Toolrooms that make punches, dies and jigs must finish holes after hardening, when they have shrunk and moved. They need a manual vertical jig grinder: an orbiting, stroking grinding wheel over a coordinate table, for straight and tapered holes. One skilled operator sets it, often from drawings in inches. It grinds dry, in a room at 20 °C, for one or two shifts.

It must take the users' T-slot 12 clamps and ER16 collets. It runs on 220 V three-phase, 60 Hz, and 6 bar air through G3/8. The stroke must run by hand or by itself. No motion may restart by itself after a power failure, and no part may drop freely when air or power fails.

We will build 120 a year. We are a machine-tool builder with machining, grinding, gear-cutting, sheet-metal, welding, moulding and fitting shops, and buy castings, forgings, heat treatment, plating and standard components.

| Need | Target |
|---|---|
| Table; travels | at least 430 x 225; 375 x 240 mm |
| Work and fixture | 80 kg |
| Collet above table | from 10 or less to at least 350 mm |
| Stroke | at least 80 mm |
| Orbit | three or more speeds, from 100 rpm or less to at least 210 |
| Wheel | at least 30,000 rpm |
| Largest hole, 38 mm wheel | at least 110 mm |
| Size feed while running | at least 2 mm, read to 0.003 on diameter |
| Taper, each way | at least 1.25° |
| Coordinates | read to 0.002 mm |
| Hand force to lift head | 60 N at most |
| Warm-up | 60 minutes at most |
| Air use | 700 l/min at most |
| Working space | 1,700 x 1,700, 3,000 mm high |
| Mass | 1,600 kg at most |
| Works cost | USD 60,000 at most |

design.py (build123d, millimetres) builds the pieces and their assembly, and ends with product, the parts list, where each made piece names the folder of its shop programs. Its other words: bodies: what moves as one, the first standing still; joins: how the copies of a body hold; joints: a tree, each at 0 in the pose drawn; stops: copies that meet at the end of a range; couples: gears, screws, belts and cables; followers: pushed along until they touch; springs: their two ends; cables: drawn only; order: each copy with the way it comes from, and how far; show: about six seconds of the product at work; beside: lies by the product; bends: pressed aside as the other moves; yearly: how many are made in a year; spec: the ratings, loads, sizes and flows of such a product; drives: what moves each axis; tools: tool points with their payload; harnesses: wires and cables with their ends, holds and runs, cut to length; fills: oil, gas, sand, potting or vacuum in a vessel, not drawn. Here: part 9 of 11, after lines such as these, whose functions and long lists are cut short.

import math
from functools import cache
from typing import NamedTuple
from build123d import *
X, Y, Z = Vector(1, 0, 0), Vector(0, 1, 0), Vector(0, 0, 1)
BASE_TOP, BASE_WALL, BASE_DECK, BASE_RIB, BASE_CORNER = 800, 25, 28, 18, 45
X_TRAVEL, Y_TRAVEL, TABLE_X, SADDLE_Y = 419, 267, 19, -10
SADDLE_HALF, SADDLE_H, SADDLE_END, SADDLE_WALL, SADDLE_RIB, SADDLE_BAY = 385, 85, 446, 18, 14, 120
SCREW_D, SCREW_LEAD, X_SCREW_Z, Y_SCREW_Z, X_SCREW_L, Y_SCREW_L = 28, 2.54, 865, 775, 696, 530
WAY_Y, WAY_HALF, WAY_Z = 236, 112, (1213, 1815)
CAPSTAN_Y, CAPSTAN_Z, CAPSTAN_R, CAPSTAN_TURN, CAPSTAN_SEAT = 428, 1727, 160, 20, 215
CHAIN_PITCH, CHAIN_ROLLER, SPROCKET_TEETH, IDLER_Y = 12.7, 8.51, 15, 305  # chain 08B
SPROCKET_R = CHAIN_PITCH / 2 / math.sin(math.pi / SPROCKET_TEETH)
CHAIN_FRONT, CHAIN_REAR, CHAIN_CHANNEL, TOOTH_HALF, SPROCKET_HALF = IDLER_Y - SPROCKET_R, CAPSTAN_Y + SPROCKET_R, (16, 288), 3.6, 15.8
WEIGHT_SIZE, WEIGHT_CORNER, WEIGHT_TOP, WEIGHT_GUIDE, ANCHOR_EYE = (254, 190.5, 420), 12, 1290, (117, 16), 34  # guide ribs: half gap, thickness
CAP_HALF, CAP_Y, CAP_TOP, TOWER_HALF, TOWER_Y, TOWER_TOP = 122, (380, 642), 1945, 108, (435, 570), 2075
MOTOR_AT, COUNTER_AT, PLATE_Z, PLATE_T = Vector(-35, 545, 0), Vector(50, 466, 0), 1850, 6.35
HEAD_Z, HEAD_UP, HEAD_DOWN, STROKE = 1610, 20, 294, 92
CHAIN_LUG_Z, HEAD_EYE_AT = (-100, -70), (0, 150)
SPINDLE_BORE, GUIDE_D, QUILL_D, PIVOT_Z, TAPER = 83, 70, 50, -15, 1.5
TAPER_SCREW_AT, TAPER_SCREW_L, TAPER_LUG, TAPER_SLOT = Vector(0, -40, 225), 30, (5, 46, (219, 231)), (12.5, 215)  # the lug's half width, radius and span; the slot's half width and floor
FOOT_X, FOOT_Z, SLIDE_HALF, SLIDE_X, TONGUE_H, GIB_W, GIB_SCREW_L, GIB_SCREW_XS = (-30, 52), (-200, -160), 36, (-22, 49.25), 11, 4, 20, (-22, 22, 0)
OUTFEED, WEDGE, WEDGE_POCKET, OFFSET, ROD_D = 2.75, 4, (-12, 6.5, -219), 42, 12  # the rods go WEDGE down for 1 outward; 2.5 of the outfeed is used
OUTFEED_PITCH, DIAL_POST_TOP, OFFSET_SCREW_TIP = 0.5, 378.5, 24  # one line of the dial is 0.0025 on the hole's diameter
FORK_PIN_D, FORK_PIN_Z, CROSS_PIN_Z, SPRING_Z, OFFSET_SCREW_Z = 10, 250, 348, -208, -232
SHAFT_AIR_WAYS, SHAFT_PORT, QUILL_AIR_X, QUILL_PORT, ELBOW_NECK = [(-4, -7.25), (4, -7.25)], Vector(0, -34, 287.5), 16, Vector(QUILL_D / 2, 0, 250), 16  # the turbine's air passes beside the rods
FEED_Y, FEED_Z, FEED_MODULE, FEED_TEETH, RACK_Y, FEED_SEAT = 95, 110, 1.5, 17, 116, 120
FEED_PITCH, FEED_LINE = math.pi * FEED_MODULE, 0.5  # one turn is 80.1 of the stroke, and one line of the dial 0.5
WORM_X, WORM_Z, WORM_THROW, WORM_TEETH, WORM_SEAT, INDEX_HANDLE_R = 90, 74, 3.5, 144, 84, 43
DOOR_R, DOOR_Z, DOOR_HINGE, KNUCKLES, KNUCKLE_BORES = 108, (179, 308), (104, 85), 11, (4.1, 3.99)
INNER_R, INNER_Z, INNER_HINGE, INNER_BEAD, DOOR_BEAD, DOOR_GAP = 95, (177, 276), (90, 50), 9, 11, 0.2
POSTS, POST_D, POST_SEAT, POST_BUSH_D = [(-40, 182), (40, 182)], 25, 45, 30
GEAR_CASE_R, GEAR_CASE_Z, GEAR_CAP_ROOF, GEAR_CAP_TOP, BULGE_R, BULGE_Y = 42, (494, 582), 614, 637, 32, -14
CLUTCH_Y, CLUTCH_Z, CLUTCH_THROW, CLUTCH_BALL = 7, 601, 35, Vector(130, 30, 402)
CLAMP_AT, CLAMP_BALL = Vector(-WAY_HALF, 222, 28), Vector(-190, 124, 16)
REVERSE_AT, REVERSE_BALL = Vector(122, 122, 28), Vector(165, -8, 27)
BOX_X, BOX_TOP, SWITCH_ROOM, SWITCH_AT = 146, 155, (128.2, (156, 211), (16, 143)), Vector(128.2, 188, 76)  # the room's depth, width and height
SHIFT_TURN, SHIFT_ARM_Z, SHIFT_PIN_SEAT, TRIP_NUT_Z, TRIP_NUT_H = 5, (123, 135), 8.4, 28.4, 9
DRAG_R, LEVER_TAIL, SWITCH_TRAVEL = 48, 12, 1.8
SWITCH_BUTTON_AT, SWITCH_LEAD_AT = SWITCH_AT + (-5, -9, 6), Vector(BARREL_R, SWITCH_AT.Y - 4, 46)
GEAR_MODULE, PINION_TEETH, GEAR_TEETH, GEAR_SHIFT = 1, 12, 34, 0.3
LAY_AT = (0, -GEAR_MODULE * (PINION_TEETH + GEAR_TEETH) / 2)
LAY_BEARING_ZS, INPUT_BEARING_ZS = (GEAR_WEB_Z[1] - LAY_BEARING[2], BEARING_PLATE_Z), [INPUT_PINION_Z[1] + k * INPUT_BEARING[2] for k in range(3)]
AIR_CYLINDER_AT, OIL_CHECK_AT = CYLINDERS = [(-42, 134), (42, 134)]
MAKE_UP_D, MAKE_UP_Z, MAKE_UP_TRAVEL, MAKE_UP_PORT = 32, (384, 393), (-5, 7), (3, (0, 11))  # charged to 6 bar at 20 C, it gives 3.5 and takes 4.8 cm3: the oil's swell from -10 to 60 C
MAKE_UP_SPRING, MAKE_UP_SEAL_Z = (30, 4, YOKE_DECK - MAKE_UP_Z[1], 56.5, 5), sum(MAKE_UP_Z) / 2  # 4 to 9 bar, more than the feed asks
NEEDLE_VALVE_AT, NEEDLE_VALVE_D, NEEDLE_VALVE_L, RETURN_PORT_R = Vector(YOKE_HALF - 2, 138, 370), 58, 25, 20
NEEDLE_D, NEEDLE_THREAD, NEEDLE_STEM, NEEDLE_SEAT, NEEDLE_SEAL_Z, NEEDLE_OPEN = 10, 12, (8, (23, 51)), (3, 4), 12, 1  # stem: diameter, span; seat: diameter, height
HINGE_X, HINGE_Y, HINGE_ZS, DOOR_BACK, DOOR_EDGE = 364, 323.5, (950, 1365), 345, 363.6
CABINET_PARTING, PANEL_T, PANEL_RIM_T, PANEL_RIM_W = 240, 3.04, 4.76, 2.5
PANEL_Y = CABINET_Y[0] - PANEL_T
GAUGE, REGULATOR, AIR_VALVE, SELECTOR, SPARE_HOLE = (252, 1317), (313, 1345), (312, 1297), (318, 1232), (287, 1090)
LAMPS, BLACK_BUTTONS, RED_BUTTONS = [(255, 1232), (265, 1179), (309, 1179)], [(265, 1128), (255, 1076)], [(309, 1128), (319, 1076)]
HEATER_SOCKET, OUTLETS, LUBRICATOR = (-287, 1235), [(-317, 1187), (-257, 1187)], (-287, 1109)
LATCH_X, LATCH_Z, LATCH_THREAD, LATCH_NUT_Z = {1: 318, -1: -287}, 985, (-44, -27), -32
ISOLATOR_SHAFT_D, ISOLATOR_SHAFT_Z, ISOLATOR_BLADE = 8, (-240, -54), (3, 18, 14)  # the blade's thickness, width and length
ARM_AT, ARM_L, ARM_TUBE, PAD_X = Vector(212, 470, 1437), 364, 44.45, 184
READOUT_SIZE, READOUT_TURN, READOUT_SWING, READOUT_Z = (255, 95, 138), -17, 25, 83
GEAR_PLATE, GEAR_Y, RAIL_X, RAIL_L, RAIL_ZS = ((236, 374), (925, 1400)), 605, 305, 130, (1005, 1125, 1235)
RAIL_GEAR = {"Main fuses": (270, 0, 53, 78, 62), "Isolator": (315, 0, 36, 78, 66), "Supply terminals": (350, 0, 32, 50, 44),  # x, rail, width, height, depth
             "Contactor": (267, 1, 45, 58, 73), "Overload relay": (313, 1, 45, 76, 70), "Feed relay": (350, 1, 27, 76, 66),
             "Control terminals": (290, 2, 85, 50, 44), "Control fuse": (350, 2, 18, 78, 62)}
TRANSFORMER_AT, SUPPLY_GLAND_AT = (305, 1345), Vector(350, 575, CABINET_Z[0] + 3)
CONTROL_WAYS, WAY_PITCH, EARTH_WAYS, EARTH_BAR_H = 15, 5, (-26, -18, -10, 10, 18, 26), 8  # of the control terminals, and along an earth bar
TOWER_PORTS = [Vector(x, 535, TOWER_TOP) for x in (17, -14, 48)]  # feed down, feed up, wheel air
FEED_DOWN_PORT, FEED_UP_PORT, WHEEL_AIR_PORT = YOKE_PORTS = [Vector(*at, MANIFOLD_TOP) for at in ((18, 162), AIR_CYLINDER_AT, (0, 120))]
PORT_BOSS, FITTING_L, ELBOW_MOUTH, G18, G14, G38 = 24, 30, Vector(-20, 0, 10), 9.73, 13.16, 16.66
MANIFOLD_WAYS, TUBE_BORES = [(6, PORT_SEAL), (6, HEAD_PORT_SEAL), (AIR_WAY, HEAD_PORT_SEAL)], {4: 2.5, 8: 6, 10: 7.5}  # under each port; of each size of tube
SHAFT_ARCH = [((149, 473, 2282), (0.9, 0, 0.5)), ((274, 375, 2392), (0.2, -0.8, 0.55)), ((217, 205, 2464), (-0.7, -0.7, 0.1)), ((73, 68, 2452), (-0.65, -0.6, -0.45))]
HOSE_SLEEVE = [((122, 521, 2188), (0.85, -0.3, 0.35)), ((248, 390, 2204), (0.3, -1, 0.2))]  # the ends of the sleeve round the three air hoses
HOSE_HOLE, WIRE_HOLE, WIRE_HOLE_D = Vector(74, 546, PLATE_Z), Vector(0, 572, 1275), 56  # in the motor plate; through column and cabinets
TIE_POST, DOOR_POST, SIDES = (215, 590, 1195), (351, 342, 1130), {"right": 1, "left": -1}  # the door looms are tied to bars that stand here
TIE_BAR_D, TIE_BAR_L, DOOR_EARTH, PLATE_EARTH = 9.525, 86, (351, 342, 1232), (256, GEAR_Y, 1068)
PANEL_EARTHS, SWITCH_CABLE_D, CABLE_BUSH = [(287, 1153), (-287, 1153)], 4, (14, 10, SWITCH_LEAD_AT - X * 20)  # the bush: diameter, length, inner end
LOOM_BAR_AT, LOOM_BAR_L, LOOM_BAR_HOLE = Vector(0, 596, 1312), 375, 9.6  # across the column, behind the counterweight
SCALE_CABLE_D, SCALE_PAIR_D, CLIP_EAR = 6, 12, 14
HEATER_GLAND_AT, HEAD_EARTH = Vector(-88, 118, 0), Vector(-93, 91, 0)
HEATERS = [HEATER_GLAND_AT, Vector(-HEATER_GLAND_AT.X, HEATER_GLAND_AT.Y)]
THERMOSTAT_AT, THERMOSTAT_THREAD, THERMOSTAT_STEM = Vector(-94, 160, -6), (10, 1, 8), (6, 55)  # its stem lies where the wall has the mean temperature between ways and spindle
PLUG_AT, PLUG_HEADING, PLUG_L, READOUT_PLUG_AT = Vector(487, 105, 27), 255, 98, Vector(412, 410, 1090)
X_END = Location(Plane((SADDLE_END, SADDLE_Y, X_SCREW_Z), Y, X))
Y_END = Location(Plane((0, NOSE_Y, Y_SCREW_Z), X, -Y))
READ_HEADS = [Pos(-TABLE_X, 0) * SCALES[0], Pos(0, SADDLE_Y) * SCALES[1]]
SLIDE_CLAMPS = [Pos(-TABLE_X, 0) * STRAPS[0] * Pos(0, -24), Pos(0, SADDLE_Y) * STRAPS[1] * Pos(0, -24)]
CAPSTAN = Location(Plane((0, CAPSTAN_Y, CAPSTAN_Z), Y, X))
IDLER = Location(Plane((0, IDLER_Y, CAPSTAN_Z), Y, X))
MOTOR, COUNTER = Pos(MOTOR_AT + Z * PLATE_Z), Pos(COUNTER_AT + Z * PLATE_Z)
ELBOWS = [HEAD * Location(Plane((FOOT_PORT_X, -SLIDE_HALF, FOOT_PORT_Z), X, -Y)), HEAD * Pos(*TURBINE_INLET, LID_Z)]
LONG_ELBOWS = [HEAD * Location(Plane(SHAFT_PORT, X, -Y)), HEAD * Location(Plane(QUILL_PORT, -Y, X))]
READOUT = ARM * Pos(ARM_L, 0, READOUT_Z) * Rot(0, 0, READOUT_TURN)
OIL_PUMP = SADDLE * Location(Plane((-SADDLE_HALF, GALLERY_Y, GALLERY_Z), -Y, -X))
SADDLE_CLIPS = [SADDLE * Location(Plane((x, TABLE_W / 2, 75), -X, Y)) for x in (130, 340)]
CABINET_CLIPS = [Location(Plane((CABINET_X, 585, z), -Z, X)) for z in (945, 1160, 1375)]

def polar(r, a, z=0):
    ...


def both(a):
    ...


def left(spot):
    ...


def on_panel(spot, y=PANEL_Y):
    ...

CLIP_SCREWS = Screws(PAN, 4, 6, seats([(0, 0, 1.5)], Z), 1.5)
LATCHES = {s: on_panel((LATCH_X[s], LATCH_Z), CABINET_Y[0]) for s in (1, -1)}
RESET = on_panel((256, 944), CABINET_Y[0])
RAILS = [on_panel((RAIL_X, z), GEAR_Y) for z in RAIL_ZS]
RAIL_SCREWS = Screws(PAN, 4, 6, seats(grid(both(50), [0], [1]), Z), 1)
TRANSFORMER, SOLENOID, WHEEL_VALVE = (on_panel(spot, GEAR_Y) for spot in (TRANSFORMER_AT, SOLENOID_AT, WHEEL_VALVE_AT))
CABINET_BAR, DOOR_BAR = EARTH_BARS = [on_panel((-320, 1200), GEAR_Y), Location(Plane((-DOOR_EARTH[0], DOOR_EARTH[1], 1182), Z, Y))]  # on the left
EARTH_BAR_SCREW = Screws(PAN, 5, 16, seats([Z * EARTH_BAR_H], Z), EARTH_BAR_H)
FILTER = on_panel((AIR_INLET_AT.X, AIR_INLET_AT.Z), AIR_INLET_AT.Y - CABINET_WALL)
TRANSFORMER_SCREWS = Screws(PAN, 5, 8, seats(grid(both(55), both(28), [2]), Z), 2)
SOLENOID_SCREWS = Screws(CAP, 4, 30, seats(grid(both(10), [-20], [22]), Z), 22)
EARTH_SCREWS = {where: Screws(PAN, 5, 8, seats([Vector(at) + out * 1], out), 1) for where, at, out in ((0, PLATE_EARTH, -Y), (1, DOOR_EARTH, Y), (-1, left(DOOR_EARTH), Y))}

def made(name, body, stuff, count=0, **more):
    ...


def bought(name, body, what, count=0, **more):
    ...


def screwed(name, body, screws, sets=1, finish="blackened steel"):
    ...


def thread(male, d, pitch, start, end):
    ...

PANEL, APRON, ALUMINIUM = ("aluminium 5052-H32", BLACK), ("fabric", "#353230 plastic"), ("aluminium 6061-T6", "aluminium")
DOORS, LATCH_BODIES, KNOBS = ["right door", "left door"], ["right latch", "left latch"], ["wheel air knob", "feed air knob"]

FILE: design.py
bought("Rail", "frame", "DIN rail 35 x 7.5 x 130", len(RAILS), material="steel DC01", finish="zinc steel")
screwed("Rail screw", "frame", RAIL_SCREWS, len(RAILS))
ISOLATOR_NAME, ON_RAIL = "rotary isolator 3-pole 16 A with extension shaft", ", clips on DIN rail"
for name, what in zip(RAIL_GEAR, ("fuse holder 3-pole 10x38, 4 A", ISOLATOR_NAME, "terminal blocks 4 mm2, 3 and earth", "contactor 3-pole 9 A, coil 110 V",
                                  "thermal overload relay 1.1 to 1.6 A", "relay with socket, 2 changeover, coil 110 V", "terminal blocks 2.5 mm2, 11 through and 4 bridged earth ways", "fuse holder 1-pole 10x38, 3 A")):
    bought(name, "frame", what + ON_RAIL, material="PA6", finish="grey plastic")
bought("Isolator shaft", "isolator", ISOLATOR_NAME + ON_RAIL, material="steel C45", finish="zinc steel")
made("Isolator coupling", "right latch", ("free-cutting steel 11SMnPb30", "zinc steel"), threads=[thread(False, 8, 1.25, LATCH_THREAD[0] - 2, LATCH_NUT_Z)])
bought("Coupling set screw", "right latch", "ISO4026 M5x6")
bought("Transformer", "frame", "control transformer 220 to 110 V, 320 VA", material="steel DC01", finish="dark grey paint", grams=3900)
screwed("Transformer screw", "frame", TRANSFORMER_SCREWS)
bought("Solenoid valve", "frame", "two solenoid valves 3/2 G1/4 on one base, 110 V 5 W each: one normally shut, one normally open to a relieving sandwich regulator preset to 3.4 bar",
       material="aluminium 6061-T6", finish="aluminium")
bought("Wheel air solenoid", "frame", "solenoid valve 3/2 G1/4, normally shut and venting, 110 V 5 W", material="aluminium 6061-T6", finish="aluminium")
screwed("Solenoid screw", "frame", SOLENOID_SCREWS, 2)
bought("Earth bar", ["frame", "left door"], "brass earth terminal bar, 6 ways", material="brass C360", finish="brass")
screwed("Earth bar screw", ["frame", "left door"], EARTH_BAR_SCREW, 2)
BRASS, NYLON = {"material": "brass C360", "finish": "brass"}, {"material": "PA6", "finish": "black plastic"}
bought("Air inlet", "frame", "extension nipple G3/8", threads=[thread(True, G38, 1.337, -16, 0), thread(False, G38, 1.337, 7, 20)], **BRASS)
bought("Air filter", "frame", "air filter G3/8, 5 micron, with drain", material="aluminium A380", finish="aluminium", grams=350, threads=[thread(False, G38, 1.337, z, z + 13) for z in (0, 37)])
bought("Air branch", "frame", "push-in Y fitting G3/8 x 8", threads=[thread(True, G38, 1.337, -10, 0)], **NYLON)
bought("Hose fitting", ["frame", "yoke"], "crimped hose fitting G1/4", 6, threads=[thread(True, G14, 1.337, -9, 0)], **BRASS)
bought("Tube fitting", "frame", "push-in fitting G1/4 x 8", 3, threads=[thread(True, G14, 1.337, -9, 0)], **BRASS)
bought("Elbow", ["quill", "offset slide"], "push-in elbow G1/8 x 8", threads=[thread(True, G18, 0.907, -5.5, 0)], **BRASS)
bought("Long elbow", ["drive shaft", "quill"], "extended push-in elbow G1/8 x 8", threads=[thread(True, G18, 0.907, -5.5, 0)], **BRASS)
bought("Supply gland", "frame", "cable gland M32", threads=[thread(True, 32, 1.5, -10, 0)], **NYLON)
# 35 C take 70 to 90 W in a room at 20 C; the two cartridges bring the housing there in 45 minutes, and stay on with the control circuit off.
bought("Heater", "head", "screw-in cartridge heater 110 V 100 W with thermal fuse", 2, threads=[thread(True, 16, 1.5, -10, 0)], **BRASS)
bought("Thermostat", "head", "screw-in electronic thermostat 110 V 3 A, set to 35 C, switching within 0.2 K", threads=[thread(True, *THERMOSTAT_THREAD[:2], -THERMOSTAT_THREAD[2], 0)], **BRASS)
made("Tie bar", [*DOORS, "frame", "frame"], ALUMINIUM, threads=[thread(True, 6, 1, -8, -2)])
made("Loom bar", "frame", ALUMINIUM)
screwed("Earth screw", ["frame", *DOORS, "head"], EARTH_SCREWS[0], 4)
bought("Earth washer", ["frame", *DOORS, "head"], "serrated lock washer DIN 6798 A 5.3", material="spring steel", finish="zinc steel")
bought("Earth tab", DOORS, "stud-welded earth tab 6.3", material="aluminium 5052-H32", finish="aluminium")
bought("Cable bush", "head", "ribbed strain relief bush 14 x 4", **NYLON)
bought("Wall bush", "frame", "insulating conduit liner 56 x 32", 2, **NYLON)
bought("Small cable clip", "cross slide", "P-clip 6", **NYLON)
bought("Cable clip", ["cross slide", *["frame"] * 3], "P-clip 12", **NYLON)
screwed("Clip screw", [*["cross slide"] * 2, *["frame"] * 3], CLIP_SCREWS, 5)
PLUG_NAME = "locking plug 3-phase and earth, 250 V 20 A"
bought("Mains plug", "frame", PLUG_NAME, **NYLON)
bought("Mains plug insert", "frame", PLUG_NAME, material="PA6", finish="#d8d2bc plastic")
bought("Mains plug pin", "frame", PLUG_NAME, 4, **BRASS)
bought("Readout plug", "frame", "moulded mains plug NEMA 5-15, 125 V 15 A", material="PVC", finish="black plastic")
bought("Heater plug", "left door", "round plug 5-pole, 110 V 6 A", threads=[thread(True, 22, 1, 27, 36)], **NYLON)


def in_head(x=0, y=0, z=0):
    return [x, y, HEAD_Z + z]


def over_make_up(z):
    return in_head(*OIL_CHECK_AT, z)


def joint(name, kind, on, moves, at, axis, span=None, **more):
    return {"name": name, "type": kind, "on": on, "moves": moves, "at": list(at), "axis": list(axis), **({"range": list(span)} if span else {}), **more}


def stop(name, at, a, b):
    return {"joint": name, "at": at, "between": [a, b]}


def cable(d, finish, *points):
    return {"d": d, "finish": finish, "through": [[body, list(at), list(Vector(way).normalized())] for body, at, way in points]}


X_RANGE, Y_RANGE = [x - TABLE_X for x in both(X_TRAVEL / 2)], [y - SADDLE_Y for y in both(Y_TRAVEL / 2)]
LIFT = math.radians(SPROCKET_R)  # of the head for one degree of the capstan
# Each taper screw also goes in as far as the other comes out
SLACKENED = {"right taper screw": 1890, "left taper screw": 1890}
joints = [
    joint("y axis", "slide", "frame", "cross slide", (0, SADDLE_Y, BASE_TOP + 10), Y, Y_RANGE),
    joint("x axis", "slide", "cross slide", "table", (TABLE_X, SADDLE_Y, BASE_TOP + SADDLE_H + 10), X, X_RANGE),
    *[joint(name, "screw", "cross slide", name, place.position, Plane(place).z_dir, (0, 90), pitch=1.25) for name, place in zip(("x clamp", "y clamp"), SLIDE_CLAMPS)],
    joint("oil pump", "slide", "cross slide", "pump plunger", (OIL_PUMP * Pos(0, 0, 25)).position, X, (0, 12), holds_by=["Oil pump-1", "Oil pump plunger-1"]),
    joint("y handwheel", "hinge", "frame", "cross screw", Y_END.position, Y),
    joint("x handwheel", "hinge", "cross slide", "table screw", X_END.position, X),
    joint("head", "slide", "frame", "head", in_head(0, WAY_Y + 12), Z, (-HEAD_DOWN, HEAD_UP), after={"head clamp": -45}, holds_by=["Head gib-1", "Column-1"]),
    joint("capstan", "hinge", "frame", "capstan", CAPSTAN.position, -X),
    joint("idler", "hinge", "frame", "idler", IDLER.position, -X),
    joint("counterweight", "cord", "frame", "counterweight", (0, CHAIN_REAR, CAPSTAN_Z), -Z, (-HEAD_DOWN, HEAD_UP)),
    joint("head clamp", "screw", "head", "head clamp", in_head(*CLAMP_AT), X, (-45, 0), pitch=1.75),
    joint("stroke", "slide", "head", "yoke", in_head(0, POSTS[0][1], 250), Z, (0, STROKE)),
    joint("feed handwheel", "hinge", "head", "feed wheel", in_head(0, FEED_Y, FEED_Z), X),
    joint("orbit", "hinge", "head", "main spindle", in_head(z=80), Z),
    joint("taper", "hinge", "main spindle", "taper guide", in_head(z=PIVOT_Z), Y, both(TAPER), after=SLACKENED, holds_by=["Taper screw-1", "Taper guide-1"]),
    *[joint(name, "screw", "main spindle", name, in_head(*TAPER_SCREW_AT + X * s * 20), X * s, (0, SLACKENED[name]), pitch=1.25) for name, s in zip(SLACKENED, (1, -1))],
    joint("quill", "slide", "taper guide", "quill", in_head(z=80), Z, (0, STROKE)),
    joint("drive shaft", "hinge", "yoke", "drive shaft", in_head(z=400), Z),
    joint("outfeed dial", "screw", "yoke", "outfeed dial", in_head(z=375), -Z, (0, 360 * OUTFEED * WEDGE / OUTFEED_PITCH), pitch=OUTFEED_PITCH),
    joint("push rod", "slide", "drive shaft", "push rod", in_head(z=320), Z, (-OUTFEED * WEDGE, 0)),
    joint("wedge rod", "slide", "quill", "wedge rod", in_head(), Z, (-OUTFEED * WEDGE, 0)),
    joint("outfeed", "slide", "quill", "outfeed slide", in_head(z=-195), X, (0, OUTFEED)),
    joint("offset", "slide", "outfeed slide", "offset slide", in_head(z=OFFSET_SCREW_Z), X, (0, OFFSET), after={"offset lock": 90}),
    joint("offset screw", "hinge", "outfeed slide", "offset screw", in_head(SLIDE_X[1] + PLATE_T / 2, 0, OFFSET_SCREW_Z), X),
    joint("offset lock", "screw", "offset slide", "offset lock", in_head(0, 30, OFFSET_SCREW_Z), Y, (0, 90), pitch=1),
    joint("wheel", "hinge", "offset slide", "wheel spindle", in_head(z=-295), -Z),
    joint("layshaft", "hinge", "yoke", "layshaft", in_head(*LAY_AT, 540), Z),
    joint("input pinion", "hinge", "yoke", "input pinion", in_head(z=INPUT_BEARING_ZS[1]), Z),
    joint("clutch dog", "slide", "input pinion", "clutch dog", in_head(z=CLUTCH_Z), Z, (-4, 0)),
    joint("clutch lever", "hinge", "yoke", "clutch lever", in_head(40, CLUTCH_Y, CLUTCH_Z), X, (0, CLUTCH_THROW), holds_by=["Clutch plunger-1", "Clutch shaft-1"]),
    joint("countershaft", "hinge", "frame", "countershaft", COUNTER.position, Z),
    joint("motor", "hinge", "frame", "motor", MOTOR.position, Z),
    joint("worm lock", "screw", "head", "worm lock", in_head(110, -20, WORM_Z), X, (0, 180), pitch=1.25),
    joint("worm sleeve", "hinge", "head", "worm sleeve", in_head(WORM_X - WORM_THROW, -60, WORM_Z), Y, after={"worm lock": 180}, holds_by=["Worm lock screw-1", "Worm sleeve-1"]),
    joint("index handwheel", "hinge", "worm sleeve", "index worm", in_head(WORM_X, -60, WORM_Z), Y),
    joint("reversing lever", "hinge", "head", "reversing lever", in_head(*REVERSE_AT), X, (0, SHIFT_TURN), holds_by=["Friction plunger-1", "Shift bar-1"]),
    joint("reversing switch", "slide", "head", "switch button", in_head(*SWITCH_BUTTON_AT + Y * 4), -Y, (0, SWITCH_TRAVEL)),
    joint("feed rate knob", "screw", "yoke", "feed rate knob", in_head(*NEEDLE_VALVE_AT + X * 20), X, both(360 * NEEDLE_OPEN), pitch=1),
    joint("make up", "slide", "yoke", "make up piston", over_make_up(MAKE_UP_SEAL_Z), Z, MAKE_UP_TRAVEL, holds_by="load"),
    joint("right head door", "hinge", "yoke", "right head door", in_head(*DOOR_HINGE, 240), Z, (0, 150), after={"stroke": STROKE}, holds_by=["Detent plunger-1", "Right head door-1"]),
    joint("left head door", "hinge", "yoke", "left head door", in_head(*left(DOOR_HINGE), 240), -Z, (0, 177.5), after={"stroke": STROKE}, holds_by=["Detent plunger-2", "Left head door-1"]),
    joint("right inner door", "hinge", "head", "right inner door", in_head(*INNER_HINGE, 230), Z, (0, 88), after={"stroke": STROKE, "right head door": 140}, holds_by="hand"),
    joint("left inner door", "hinge", "head", "left inner door", in_head(*left(INNER_HINGE), 230), -Z, (0, 118), after={"stroke": STROKE, "left head door": 140}, holds_by="hand"),
    *[joint(door, "hinge", "frame", door, (s * HINGE_X, HINGE_Y, HINGE_ZS[0]), Z * s, (0, 154 - s), after=first, holds_by="hand")
      for door, first, s in zip(DOORS, ({"right latch": 90, "air valve": 90}, {"left latch": 90}), (1, -1))],
    *[joint(latch, "hinge", door, latch, LATCHES[s].position, Y, (0, 90), holds_by=[f"Latch plate-{k}", f"Latch handle-{k}"]) for door, latch, s, k in zip(DOORS, LATCH_BODIES, (1, -1), (1, 2))],
    joint("isolator", "hinge", "frame", "isolator", (LATCHES[1] * Pos(0, 0, ISOLATOR_SHAFT_Z[0] + 10)).position, Y),
    *[joint(knob, "hinge", door, knob, on_panel(spot).position, Y) for door, knob, spot in zip(DOORS, KNOBS, (REGULATOR, left(REGULATOR)))],
    joint("air valve", "hinge", "right door", "air valve lever", on_panel(AIR_VALVE).position, Y, (0, 90), holds_by=["Air valve-1", "Air valve stem-1"]),
    joint("readout arm", "hinge", "frame", "readout arm", ARM_AT, Z, both(22.5), holds_by=["Wave washer-1", "Readout arm-1"]),
    joint("readout", "hinge", "readout arm", "readout", READOUT.position, Z, both(READOUT_SWING), holds_by=["Wave washer-2", "Readout arm-1"]),
]
stops = [
    *[stop("y axis", at, "Leadscrew nut-2", f"Stop pin-{k}") for k, at in enumerate(Y_RANGE, 1)],
    *[stop("x axis", at, "Leadscrew nut-1", f"Stop pin-{k}") for k, at in enumerate(X_RANGE, 3)],
    stop("head", -HEAD_DOWN, "Head housing-1", "Head stop nut-2"),
    stop("head", HEAD_UP, "Head housing-1", "Way cap-1"),
    stop("stroke", 0, "Depth rod-1", "Valve box-1"),
    stop("stroke", STROKE, "Cylinder gland-1", "Piston-1"),
    stop("feed rate knob", -360 * NEEDLE_OPEN, "Valve needle-1", "Needle valve body-1"),
    stop("feed rate knob", 360 * NEEDLE_OPEN, "Valve needle-1", "Needle retainer-1"),
    stop("make up", MAKE_UP_TRAVEL[0], "Make up piston-1", "Oil check head-1"),
    stop("make up", MAKE_UP_TRAVEL[1], "Make up piston-1", "Manifold-1"),
]

couples = [
    {"follows": "x handwheel", "drive": "x axis", "ratio": -360 / SCREW_LEAD, "between": ["Table screw-1", "Leadscrew nut-1"]},
    {"follows": "y handwheel", "drive": "y axis", "ratio": -360 / SCREW_LEAD, "between": ["Cross screw-1", "Leadscrew nut-2"]},
    {"follows": "idler", "drive": "head", "ratio": 1 / LIFT, "cable": True},
    {"follows": "capstan", "drive": "idler", "ratio": 1, "cable": True},
    {"follows": "counterweight", "drive": "capstan", "ratio": LIFT, "drum": "Capstan sprocket-1"},
    {"follows": "feed handwheel", "drive": "stroke", "ratio": 360 / (FEED_PITCH * FEED_TEETH), "between": ["Feed pinion-1", "Feed rack-1"]},
    {"follows": "offset screw", "drive": "offset", "ratio": -360, "between": ["Offset screw-1", "Offset nut-1"]},
    {"follows": "quill", "drive": "stroke", "ratio": 1, "between": ["Quill-1", "Fork pin-1"]},
    {"follows": "drive shaft", "drive": "orbit", "ratio": 1, "between": ["Drive shaft-1", "Quill-1"]},
    {"follows": "layshaft", "drive": "drive shaft", "ratio": -GEAR_TEETH / PINION_TEETH, "between": ["Layshaft-1", "Output gear-1"]},
    {"follows": "input pinion", "drive": "layshaft", "ratio": -GEAR_TEETH / PINION_TEETH, "between": ["Input pinion-1", "Lay gear-1"]},
    {"follows": "countershaft", "drive": "input pinion", "ratio": -1, "cable": True},
    {"follows": "motor", "drive": "countershaft", "between": ["Motor pulley-1", "Countershaft pulley-1"], "belt": "Belt-1"},
]
followers = [
    {"joint": "push rod", "between": ["Thrust bearing lower-1", "Thrust bearing upper-1"], "toward": 1},
    {"joint": "wedge rod", "between": ["Wedge rod head-1", "Push rod-1"], "toward": 1},
    {"joint": "outfeed", "between": ["Outfeed slide-1", "Wedge rod-1"], "toward": -1},
    {"joint": "clutch dog", "between": ["Clutch dog-1", "Clutch shaft-1"], "pushed": True},
    *[{"joint": "reversing lever", "between": ["Shift bar-1", dog], "pushed": True} for dog in ("Trip nut-1", "Shift pin-1")],
    {"joint": "reversing switch", "between": ["Reversing switch button-1", "Shift bar-1"], "toward": 1},
    {"joint": "isolator", "between": ["Isolator shaft-1", "Isolator coupling-1"], "pushed": True},
]

# Supply: 220 V three-phase and earth, 4 A, by the mains plug and cord to the supply terminals, isolator and main fuses.
# The right door's handle works the isolator, so that this door opens only with the supply off.
# Orbit motor, 0.25 kW, 1.4 A: contactor and overload relay, by the motor cable inside the column. The stop button, the overload or a power cut drops the contactor.
# Control: 110 V, 2.9 A from the transformer, by the control fuse and the selector to the buttons, pilot lamps, contactor and feed relay.
# The feed relay and the wheel's solenoid valve, 5 W, are fed from the contactor's coil: whatever drops the contactor also ends the stroke and vents the turbine, and nothing restarts by itself.
# Two outlets and the housing's thermostat are fed through the left door; the thermostat switches both heaters, 100 W each, and each has its thermal fuse.
# Readout: 110 V, 15 W by its own cord; it feeds the two scales with 5 V by cables that run down the right cabinet and hang in a loop to the cross slide.
# Earth: from the supply terminals to the gear plate and the earth ways; from these to the motor, the right door and its panel, and the left cabinet's bar, which serves both valves and the left door's bar;
# from that to the door, its panel, both outlets and, by the heater cord, the head. Each wire has a clamp of its own.
# One side of the 110 V is bonded to it, so that a fault to earth blows the control fuse.
# Oil: the hand pump feeds the galleries of the cross slide; five metering units, whose check valves keep these full, share each shot among the four ways and both nuts.
# Air: 6 bar by the inlet and filter; through the wheel's solenoid valve, the right regulator and the plug valve to the swivel, and by the drive shaft, a hose and the quill to the turbine;
# through the left regulator, the lubricator and the pair of solenoid valves to the manifold, from where drilled passages lead to both ends of the stroke cylinder.
# HAND, stop or no power: the lower end is vented and the upper has the preset 3.4 bar, which balance the yoke, so that it stays where it is and follows the handwheel.
# AUTO: the feed relay gives the upper end 6 bar, which raise the yoke with 330 N; the reversing switch in the head adds the lower end, which feeds down with 360 N.
# Without air the yoke sinks onto the depth rod at the rate of the oil check; the shut needle valve holds it.
# The oil check beside the cylinder sets the rate of the stroke: its oil goes from one side of the piston to the other through the needle valve.
cables = [
    # The roller chain 08B between its connecting links: three spans, and its wraps round both sprockets
    cable(9, "blackened steel", ("head", in_head(0, CHAIN_FRONT, CHAIN_LUG_Z[1] + ANCHOR_EYE + CHAIN_PITCH), Z), ("idler", (0, CHAIN_FRONT, CAPSTAN_Z), Z)),
    cable(9, "blackened steel", ("idler", IDLER.position + Z * SPROCKET_R, Y), ("capstan", CAPSTAN.position + Z * SPROCKET_R, Y)),
    cable(9, "blackened steel", ("frame", (0, CHAIN_REAR, CAPSTAN_Z), -Z), ("counterweight", (0, CHAIN_REAR, WEIGHT_TOP + ANCHOR_EYE + CHAIN_PITCH), -Z)),
    cable(9, "blackened steel", ("frame", (0, CHAIN_FRONT, CAPSTAN_Z), Z), ("frame", (IDLER * Pos(polar(SPROCKET_R, 135))).position, Y + Z), ("frame", IDLER.position + Z * SPROCKET_R, Y)),
    cable(9, "blackened steel", ("frame", CAPSTAN.position + Z * SPROCKET_R, Y), ("frame", (CAPSTAN * Pos(polar(SPROCKET_R, 45))).position, Y - Z), ("frame", (0, CHAIN_REAR, CAPSTAN_Z), -Z)),
    # Flexible shaft
    cable(26, "black rubber", ("countershaft", COUNTER_AT + Z * (TOWER_TOP + 40), Z), *[(body, *point) for body, point in zip(("frame", "frame", "yoke", "yoke"), SHAFT_ARCH)],
          ("input pinion", in_head(z=GEAR_CAP_TOP + 40), -Z)),
    # Bowden cable from the reset button to the overload relay
    cable(4, "black rubber", ("right door", RESET.position + Y * 20, Y), ("frame", (313, 535, RAIL_ZS[1]), Y)),
]


def end(on, by, at, out, **more):
    return {"on": on, "by": by, "at": list(at), "out": list(out), **more}


def tie(at, way, to="Readout arm-1"):
    return {"tie": to, "at": list(at), "along": list(way)}


def lead(kind, d, start, finish, *cores):
    """A cable or hose; cores (net, colour, amps) go pin to pin."""
    return {"kind": kind, "d": d, "from": start, "to": finish, **({"cores": [[net, str(k), str(k), *rest] for k, (net, *rest) in enumerate(cores, 1)]} if cores else {})}


def air_line(d, start, finish):
    return lead(f"PU hose {d}x{TUBE_BORES[d]}", d, start, finish)


def behind_readout(by, x):
    return end("Readout-1", by, (READOUT * Pos(x, READOUT_SIZE[1] / 2, 36)).position, Plane(READOUT).y_dir, row=list(Plane(READOUT).x_dir))


def clipped(copy, place, d):
    return {"by": copy, "at": list((place * Pos(0, -CLIP_EAR, d / 2 + 1.5)).position), "along": list(Plane(place).x_dir)}


def hank(y, right, low):
    return [[right - 15, y, 1400], [right, y - 3, 1335], [right - 42, y - 5, low], [410, y - 7, 1335], [413, y - 10, 1400]]


EARTH = ("PE", "green-yellow", 0)
harnesses = [
    {"name": "Supply cord",
     "ends": {"terminals": end("Supply terminals-1", "ferrule", (SUPPLY_GLAND_AT.X, SUPPLY_GLAND_AT.Y, RAIL_ZS[0] - 25), -Z, row=list(X), pitch=8), "plug": end("Mains plug-1", "mould", PLUG_AT, -polar(1, PLUG_HEADING))},
     "holds": {"gland": {"by": "Supply gland-1", "at": list(SUPPLY_GLAND_AT - Z * 10), "along": list(-Z)}},
     "runs": [["terminals", 89, "gland", 1180, [375, 520, 745], [463, 400, 560], [556, 335, 393], [594, 285, 233], [567, 235, 86], "plug"]],
     "cables": [lead("4x2.5 rubber cable", 20, "terminals", "plug", ("L1", "brown", 4), ("L2", "black", 4), ("L3", "grey", 4), EARTH)]},
    {"name": "Heater cord",
     "ends": {"door": end("Heater socket-1", "mould", (HEATER_SOCKET[0], PANEL_Y - 41, HEATER_SOCKET[1]), -Y, drawn="Heater plug-1"),
              **{f"heater {k}": end(f"Heater-{k}", "lead", in_head(*at - Z * 20), -Z) for k, at in enumerate(HEATERS, 1)},
              "thermostat": end("Thermostat-1", "lead", in_head(*THERMOSTAT_AT - Z * 16), -Z),
              "switch": end("Reversing switch-1", "solder", in_head(*SWITCH_AT - (5, 0, 14)), -Z, fitted_in_place=True, after="Reversing switch screw-2"),
              "earth": end("Earth screw-4", "ring M5", in_head(*HEAD_EARTH), polar(1, 25), row=list(-Z))},
     "holds": {"fork": {"at": in_head(*HEATER_GLAND_AT + (-3, 20, -85)), "along": list(Z), "body": "head"},
               "bush": {"by": "Cable bush-1", "at": in_head(*CABLE_BUSH[2] + X * CABLE_BUSH[1] / 2), "along": list(X)}},
     "runs": [{"via": ["door", 705, [-290, 240, 1190], [-250, 225, 1122], [-170, 205, 1160], [-130, 175, 1285], [-110, 145, 1420], "fork"], "cover": "sleeve"}, ["fork", 70, "heater 1"], ["fork", 69, "thermostat"],
              ["fork", 268, in_head(-62, 155, -42), in_head(0, 172, -42), in_head(66, 150, -58), "heater 2"],
              ["fork", 133, in_head(-62, 128, -42), in_head(-52, 114, -10), "earth"],
              ["fork", 279, in_head(-62, 160, 0), in_head(0, 180, 46), "bush", 43, "switch"]],
     "wires": [["PE", "door.3", "earth.1", "0.75 mm2 green-yellow flex"]],
     "cables": [*(lead("3x0.75 rubber cable", 6, *ends, (net, "brown", amps), ("0V", "blue", amps), EARTH) for *ends, net, amps in (("door", "thermostat", "110V", 1.8), ("heater 1", "heater 2", "heat", 0.9))),
                lead("3x0.75 rubber cable", 6, "thermostat", "heater 1") | {"cores": [["heat", "4", "1", "brown", 1.8], ["0V", "2", "2", "blue", 1.8], ["PE", "3", "3", *EARTH[1:]]]},
                lead("2x0.5 rubber cable", SWITCH_CABLE_D, "door", "switch") | {"cores": [["auto", "4", "1", "black", 0.05], ["reverse", "5", "2", "grey", 0.05]]}]},
    {"name": "Head hoses",  # feed down, feed up and wheel air
     "ends": {**{f"tower {k}": end(f"Hose fitting-{k}", "fitting", at + Z * FITTING_L, Z) for k, at in enumerate(TOWER_PORTS, 1)},
              **{f"head {k}": end(f"Hose fitting-{k + 3}", "fitting", in_head(*at + Z * FITTING_L), Z) for k, at in enumerate(YOKE_PORTS, 1)}},
     "holds": {"rear": {"at": list(HOSE_SLEEVE[0][0]), "along": list(HOSE_SLEEVE[0][1])}, "front": tie(*HOSE_SLEEVE[1], "Hose strap-1")},
     "runs": [["tower 1", 150, "rear"], ["tower 2", 181, "rear"], ["tower 3", 123, "rear"], {"via": ["rear", 192, [200, 472, 2199], "front"], "cover": "sleeve"},
              ["front", 690, [230, 255, 2265], [150, 195, 2305], [60, 168, 2265], "head 1"], ["front", 750, [245, 240, 2275], [150, 175, 2330], [10, 140, 2290], "head 2"],
              ["front", 730, [270, 240, 2235], [190, 160, 2310], [40, 122, 2270], "head 3"]],
     "cables": [lead("black air hose", 14, f"tower {k}", f"head {k}") for k in (1, 2, 3)]},
    {"name": "Turbine hose", "runs": [["foot", 150, in_head(-50, -46, -204), "turbine"]], "cables": [air_line(8, "foot", "turbine")],
     "ends": {name: end(f"Elbow-{k}", "fitting", (elbow * Pos(ELBOW_MOUTH)).position, -X) for name, k, elbow in zip(("foot", "turbine"), (1, 2), ELBOWS)}},
    {"name": "Quill hose", "after": "Long elbow-2", "runs": [["shaft", 255, *(in_head(*polar(60, 225 - 45 * k, 285 - 8 * k)) for k in range(5)), "quill"]], "cables": [air_line(8, "shaft", "quill")],  # it gives as the taper is set
     "ends": {name: end(f"Long elbow-{k}", "fitting", (elbow * Pos(ELBOW_MOUTH + Z * ELBOW_NECK)).position, -Plane(elbow).x_dir) for name, k, elbow in zip(("shaft", "quill"), (1, 2), LONG_ELBOWS)}},
    {"name": "Readout cables",
     "ends": {"x": behind_readout("D-sub 9", 100), "y": behind_readout("D-sub 9", 60), "supply": behind_readout("lead", 20), "plug": end("Readout plug-1", "mould", READOUT_PLUG_AT, Z),
              "x head": end("Table read head-1", "lead", (READ_HEADS[0] * Pos(-25, -11, 6)).position, X), "y head": end("Cross read head-1", "lead", (READ_HEADS[1] * Pos(0, -9, 16)).position, X)},
     "holds": {"outer": tie((535, 501, 1459), -X), **{f"hank {k}": tie((440, 490 - 12 * k, 1433), X) for k in (1, 2, 3)}, "clip 0": clipped("Small cable clip-1", SADDLE_CLIPS[0], SCALE_CABLE_D),
               **{f"clip {k}": clipped(f"Cable clip-{k}", place, SCALE_PAIR_D) for k, place in enumerate([SADDLE_CLIPS[1], *CABINET_CLIPS], 1)}},
     "runs": [["x", 330, [712, 550, 1510], [680, 530, 1458], [620, 510, 1462], "outer"], ["y", 280, [672, 562, 1515], [645, 535, 1470], "outer"], ["supply", 260, [625, 560, 1520], [605, 525, 1475], "outer"],
              ["outer", 275, [490, 540, 1475], [430, 580, 1450], "clip 4", 217, "clip 3", 217, "clip 2", 800, [415, 555, 820], [460, 440, 730], [485, 290, 750], [455, 165, 830], [395, 126, 860], "clip 1"],
              ["clip 1", 212, "clip 0", 108, "x head"], ["clip 1", 140, [285, 112, 825], "y head"],
              ["outer", 410, [470, 500, 1415], [412, 495, 1345], [445, 490, 1290], [478, 485, 1345], [425, 482, 1405], "hank 1"],
              ["hank 1", 400, *hank(478, 499, 1282), "hank 2"], ["hank 2", 370, *hank(466, 486, 1298), "hank 3"], ["hank 3", 396, [462, 445, 1400], [420, 425, 1290], [413, 412, 1180], "plug"]],
     "cables": [lead("8x0.14 screened cable", SCALE_CABLE_D, "x", "x head"), lead("8x0.14 screened cable", SCALE_CABLE_D, "y", "y head"),
                lead("3x0.75 cable", 7, "supply", "plug", ("L", "brown", 0.2), ("N", "blue", 0.2), EARTH)]},
]


def loom(name, ends, breakouts, runs, covers={}, **content):
    """A harness whose runs (from, points, to) are cut to the way through their points; covers go by a run's far end."""
    holds = {key: tie(at, way, *to) if to else {"at": list(at), "along": list(way)} for key, (at, way, *to) in breakouts.items()}

    def cut(start, *points):
        way = [Vector((ends | holds)[p]["at"] if isinstance(p, str) else p) for p in (start, *points)]
        via = [start, 5 * math.ceil(sum((b - a).length for a, b in zip(way, way[1:])) / 5), *map(list, points[:-1]), points[-1]]
        return {"via": via, "cover": covers[via[-1]]} if via[-1] in covers else via
    return {"name": name, "ends": ends, "holds": holds, "runs": [cut(*run) for run in runs], **content}


def wired(size, amps, nets):
    return [[net, a, b, size, amps] for net, pins in nets.items() for a, b in zip(pins.split(), pins.split()[1:])]


def terminal(name, side, shift=0):
    x, rail, _, height, _ = RAIL_GEAR[name]
    return end(f"{name}-1", "ferrule", (x + shift, GEAR_Y - 35, RAIL_ZS[rail] + side * height / 2), Z * side, row=list(X), pitch=WAY_PITCH)


def control_ways(side, ways):
    """Ways of the control terminals, numbered alike on both sides: U, V, W, four earths, 110V, 0V, on, motor hold, motor coil, feed hold, auto, hand."""
    def at(way):
        return terminal("Control terminals", side, (way - (CONTROL_WAYS + 1) / 2) * WAY_PITCH)
    return at((ways[0] + ways[-1]) / 2) | {"pins": {str(way): at(way)["at"] for way in ways}}


def earth_bar(k, ways):
    bar = EARTH_BARS[k - 1] * Pos(0, 0, EARTH_BAR_H)
    return end(f"Earth bar-{k}", "ferrule", bar.position, Plane(bar).z_dir, pins={str(way): list((bar * Pos(EARTH_WAYS[way - 1], 0)).position) for way in ways})


def earth_ring(k, at, out, row):
    return end(f"Earth screw-{k}", "ring M5", at, out, row=list(row))


def behind_panel(copy, spot, depth=40, shift=(0, 0), by="ferrule"):
    return end(copy, by, (on_panel(spot) * Pos(*shift, -depth)).position, Y, row=list(X), pitch=4)


def drop(ends, key, breakout):
    """A run that leaves its terminals squarely."""
    return [key, Vector(ends[key]["at"]) + Vector(ends[key]["out"]) * 20 - Y * 12 * abs(ends[key]["out"][2]), breakout]


def tube(name, start, finish, *points, d=8, tied=None, then=(), mouth=None):
    """An air line; tied: its place beside the loom bar, from where it goes on through further points; mouth: where it is tied to the conduit."""
    way = ["a", *points, *(["bar", *then] if tied else []), "b"]
    marks = [k for k, point in enumerate(way) if isinstance(point, str)]
    ties = (on_bar(*tied) if tied else {}) | ({"conduit": (mouth, Z, "Hose conduit-1")} if mouth else {})
    return loom(name, {"a": start, "b": finish}, ties, [way[i:j + 1] for i, j in zip(marks, marks[1:])], cables=[air_line(d, "a", "b")], after="@Left door")


def on_bar(x, angle):
    return {"bar": (LOOM_BAR_AT + X * x + (Y * (TIE_BAR_D / 2 + 5.5)).rotate(Axis.X, angle), X, "Loom bar-1")}


def port(copy, place, x, y, z):
    return end(copy, "fitting", (place * Pos(x, y, z)).position, Plane(place).z_dir)


def regulator_port(k, angle):
    return behind_panel(f"Regulator-{k}", REGULATOR if k == 1 else left(REGULATOR), 75, tuple(polar(12, angle))[:2], "fitting")


def wall_hole(side, y, z):
    """Points that lead from a cabinet into the column."""
    return [WIRE_HOLE + (side * x, y, z) for x in (215, 150)]


def to_tower(k, shift):
    """A riser's upper end, which is pushed in through the belt hatch, its way there, and its place in the conduit's mouth; those that pass over the motor's pulley are tied there."""
    top, mouth = TOWER_PORTS[k] - Z * (PORT_BOSS + FITTING_L), HOSE_HOLE + shift + Z * 80
    way = [(85, 590 + shift[1], 1620), HOSE_HOLE + shift - Z * 50, "conduit" if k < 2 else mouth, top - Z * 40]
    return end(f"Tube fitting-{k + 1}", "fitting", top, -Z, after="Column cap screw-2"), way, mouth


PLATE_ENDS = {"supply": terminal("Supply terminals", 1), "q-in": terminal("Isolator", 1), "q-out": terminal("Isolator", -1), "f-in": terminal("Main fuses", -1), "f-out": terminal("Main fuses", 1),
              "k-in": terminal("Contactor", -1), "k-out": terminal("Contactor", 1), "ol-in": terminal("Overload relay", 1), "ol-out": terminal("Overload relay", -1),
              "relay": terminal("Feed relay", 1), "cf-in": terminal("Control fuse", 1), "cf-out": terminal("Control fuse", -1), "x": control_ways(-1, [*range(1, 5), *range(8, 16)]),
              "earth": earth_ring(1, PLATE_EARTH, X, -Y), "t": end("Transformer-1", "ferrule", (TRANSFORMER * Pos(0, 0, 86)).position, -Y, row=list(X), pitch=8)}
PLATE_DROPS = {"low": ("supply", "q-in", "f-out", "k-in", "ol-out"), "middle": ("k-out", "ol-in", "relay", "cf-out", "x"), "high": ("cf-in", "t")}
DOOR_ENDS = {"x": control_ways(1, range(5, 16)), "selector": behind_panel("Selector-1", SELECTOR), "socket": behind_panel("Heater socket-1", HEATER_SOCKET),
             "right-earth": earth_ring(2, DOOR_EARTH, Z, Y), "left-earth": earth_ring(3, left(DOOR_EARTH), Z, Y), "cabinet-bar": earth_bar(1, range(2, 6)), "door-bar": earth_bar(2, range(1, 7)),
             **{key: end(copy, "ferrule", (place * Pos(x, 40, 22)).position, -Y, row=list(X), pitch=pitch)
                for key, copy, place, x, pitch in (("solenoid", "Solenoid valve-1", SOLENOID, -17, 14), ("wheel", "Wheel air solenoid-1", WHEEL_VALVE, 0, 6))},
             **{f"tab{k}": behind_panel(f"Earth tab-{k}", spot, PANEL_T + 3, by="spade 6.3") for k, spot in enumerate(PANEL_EARTHS, 1)},
             **{f"{key}{k}": behind_panel(f"{name}-{k}", spot) for key, name, spots in (("lamp", "Pilot lamp", LAMPS), ("start", "Start button", BLACK_BUTTONS), ("stop", "Stop button", RED_BUTTONS), ("outlet", "Outlet", OUTLETS))
                for k, spot in enumerate(spots, 1)}}
DOOR_DROPS = {"lamps": ("selector", "lamp1", "lamp2", "lamp3"), "buttons": ("start1", "start2", "stop1", "stop2", "tab1"), "sockets": ("socket", "outlet1", "outlet2", "tab2")}
RISERS = [to_tower(k, tuple(polar(7, angle))) for k, angle in enumerate((240, 120, 0))]
harnesses += [
    loom("Isolator links", {key: PLATE_ENDS[key] for key in ("q-out", "f-in")}, {}, [["q-out", (312, 560, 938), (273, 560, 938), "f-in"]], after="Control fuse-1",
         wires=wired("1.5 mm2 black", 4, {f"1L{k}": f"q-out.{k} f-in.{k}" for k in (1, 2, 3)})),
    loom("Plate wiring", {key: PLATE_ENDS[key] for keys in (*PLATE_DROPS.values(), ["earth"]) for key in keys}, {"low": ((300, 505, 1075), Z), "middle": ((305, 500, 1190), Z), "high": ((320, 490, 1285), Z)},
         [["low", "middle"], ["middle", "high"], ["earth", (290, 598, 1067), (298, 560, 1062), (300, 520, 1058), "low"], *[drop(PLATE_ENDS, key, at) for at, keys in PLATE_DROPS.items() for key in keys]], after="Control fuse-1",
         wires=[*wired("1.5 mm2 black", 4, {net: f"{a}.{k} {b}.{k}" for nets, a, b in (("L1 L2 L3", "supply", "q-in"), ("2L1 2L2 2L3", "f-out", "k-in"), ("3L1 3L2 3L3", "k-out", "ol-in"), ("U V W", "ol-out", "x"))
                                            for k, net in enumerate(nets.split(), 1)}),
                *wired("1.5 mm2 black", 1.5, {"2L1": "f-out.1 t.1", "2L2": "f-out.2 t.2"}), *wired("1.5 mm2 green-yellow", 0, {"PE": "earth.1 supply.4 x.4"}), ["0V>PE", "t.4", "earth.1", "1.5 mm2 green-yellow"],
                # Contactor: k-out.4 is 13, k-in.4 14, k-in.5 A1, k-out.5 A2. Feed relay: 1 is A2, 2 21, 3 11, 4 14, 5 22, 6 A1. The links from 14 to A1 make both hold themselves in.
                *wired("0.75 mm2 red", 2.9, {"secondary": "t.3 cf-in.1", "110V": "cf-out.1 x.8", "0V": "t.4 x.9 relay.1 ol-out.4", "on": "x.10 relay.2", "motor hold": "x.11 k-out.4", "motor coil": "k-in.4 x.12 k-in.5",
                                             "overload": "k-out.5 ol-in.4", "feed hold": "x.13 relay.3", "auto": "relay.4 x.14 relay.6", "hand": "x.15 relay.5"})]),
    loom("Door wiring", DOOR_ENDS, {"lamps": ((295, 420, 1205), -X), "buttons": ((287, 420, 1115), -Z), "sockets": ((-295, 420, 1205), X), **on_bar(-20, -110),
                                    **{name: ((s * (TIE_POST[0] + 10), 512, TIE_POST[2]), -Y, f"Tie bar-{k}") for k, (name, s) in enumerate(SIDES.items(), 3)},
                                    **{f"{name} door": ((s * (DOOR_POST[0] - 10), 415, DOOR_POST[2]), -Y, f"Tie bar-{k}") for k, (name, s) in enumerate(SIDES.items(), 1)}},
         [["x", (285, 550, 1285), (238, 550, 1245), (226, 545, 1203), "right"], ["x", (285, 560, 1272), *wall_hole(1, 4, -14), "bar"], ["bar", *wall_hole(-1, 4, -14)[::-1], (-240, 570, 1235), (-226, 548, 1200), "left"],
          *[[name, (s * 228, 470, 1170), (s * 255, 475, 1040), (s * 335, 490, 1055), (s * 341, 455, 1125), f"{name} door"] for name, s in SIDES.items()],
          ["right door", (338, 385, 1150), (330, 405, 1195), "lamps"], ["lamps", (278, 425, 1170), "buttons"], ["left door", (-338, 385, 1150), (-330, 405, 1195), "sockets"], ["left", (-228, 478, 1215), (-240, 490, 1290), (-295, 540, 1340), "solenoid"],
          ["left", (-230, 475, 1198), (-275, 470, 1205), (-318, 520, 1202), "cabinet-bar"], ["left", (-228, 478, 1182), (-238, 480, 1148), (-245, 530, 1140), "wheel"],
          ["door-bar", (-351, 395, 1184), (-335, 420, 1200), "sockets"],
          *[[f"{name}-earth", (s * 351, 352, 1265), (s * 348, 390, 1262), (s * 335, 418, 1222), at] for (name, s), at in zip(SIDES.items(), ("lamps", "sockets"))],
          *[drop(DOOR_ENDS, key, at) for at, keys in DOOR_DROPS.items() for key in keys]], dict.fromkeys(("bar", "left", "right", "solenoid", "cabinet-bar", "wheel"), "sleeve"),
         wires=[*wired("0.75 mm2 red flex", 2.9, {"110V": "selector.1 x.8 outlet1.1 outlet2.1 socket.1", "0V": "lamp3.2 lamp2.2 lamp1.2 x.9 wheel.2 solenoid.2 outlet1.2 outlet2.2 socket.2",
                                                  "on": "x.10 selector.2 lamp1.1 stop2.1", "motor hold": "x.11 start2.1 stop2.2", "motor coil": "wheel.1 x.12 start2.2 stop1.1", "feed hold": "x.13 start1.1 stop1.2",
                                                  "auto": "socket.4 solenoid.3 x.14 start1.2 lamp2.1", "hand": "x.15 lamp3.1", "reverse": "socket.5 solenoid.1"}),
                *[["PE", *pair.split(), "1.0 mm2 green-yellow flex", 0] for pair in (  # each in a clamp of its own
                    "x.5 right-earth.1", "x.6 tab1.1", "x.7 cabinet-bar.5", "cabinet-bar.4 wheel.3", "cabinet-bar.3 solenoid.4", "cabinet-bar.2 door-bar.1",
                    "door-bar.2 tab2.1", "door-bar.3 outlet1.3", "door-bar.4 outlet2.3", "door-bar.5 socket.3", "door-bar.6 left-earth.1")]]),
    loom("Motor cable", {"x": control_ways(1, range(1, 5)), "motor": end("Motor case-1", "lead", MOTOR.position + (10, 48, -215), -Z)}, {},
         [["x", (250, 565, 1298), *wall_hole(1, -8, 14), (90, 585, 1350), (0, 592, 1520), "motor"]],
         cables=[lead("4x1.0 cable", 8, "x", "motor", ("U", "brown", 1.4), ("V", "black", 1.4), ("W", "grey", 1.4), EARTH)]),
    tube("Wheel inlet tube", port("Air branch-1", FILTER, 8, 0, 80), port("Wheel air solenoid-1", WHEEL_VALVE, 0, -42, 22), (-308, 495, 1115), (-275, 478, 1085), (-247, 515, 1060), d=10),
    tube("Wheel supply tube", port("Wheel air solenoid-1", WHEEL_VALVE, 0, 0, 22), regulator_port(1, 90), (-252, 535, 1105), (-265, 510, 1160), (-250, 515, 1225), *wall_hole(-1, 17, 0), d=10, tied=(20, -30),
         then=[*wall_hole(1, 17, 0)[::-1], (235, 500, 1265), (262, 470, 1165), (335, 470, 1160), (372, 480, 1270), (350, 472, 1378)]),
    tube("Wheel valve tube", regulator_port(1, 330), behind_panel("Air valve-1", AIR_VALVE, 50, (6, 0), "fitting"), (335, 440, 1350), (345, 475, 1318), (335, 440, 1285)),
    tube("Wheel riser", behind_panel("Air valve-1", AIR_VALVE, 50, (-6, 0), "fitting"), RISERS[2][0], (310, 440, 1280), (350, 480, 1180), (280, 480, 1120), (228, 500, 1200), *wall_hole(1, -14, -4), *RISERS[2][1]),
    tube("Feed supply tube", port("Air branch-1", FILTER, -8, 0, 80), regulator_port(2, 90), (-340, 455, 1125), (-365, 470, 1215), (-360, 565, 1310), (-335, 500, 1390)),
    tube("Lubricator tube", regulator_port(2, 210), behind_panel("Lubricator-1", LUBRICATOR, 40, (-5, 0), "fitting"), (-330, 445, 1325), (-335, 455, 1220), (-305, 420, 1112)),
    tube("Solenoid tube", end("Lubricator-1", "fitting", (on_panel(LUBRICATOR) * Pos(0, -11, -34)).position, -Z), port("Solenoid valve-1", SOLENOID, 0, -42, 22),
         (-280, 375, 1050), (-262, 425, 975), (-260, 490, 955), (-276, 548, 1030), (-278, 552, 1150), (-288, 530, 1235)),
    *[tube(name, port("Solenoid valve-1", SOLENOID, x, 0, 22), RISERS[k][0], (x - 295, 535, 1300), (-252, 545, 1292), *wall_hole(-1, y, 12), tied=(-30 - 25 * k, 50 + 70 * k), then=[(60 - 25 * k, 604, 1390), *RISERS[k][1]], mouth=RISERS[k][2])
      for k, (name, x, y) in enumerate((("Feed down riser", 8, 4), ("Feed up riser", -8, -10)))],
    *[tube(name, regulator_port(k, angle), behind_panel(f"Gauge-{k}", (s * GAUGE[0], GAUGE[1]), by="fitting"), (s * 295, 425, 1335), (s * 255, 415, 1320), d=4)
      for name, k, angle, s in (("Wheel gauge tube", 1, 210, 1), ("Feed gauge tube", 2, 330, -1))],
]
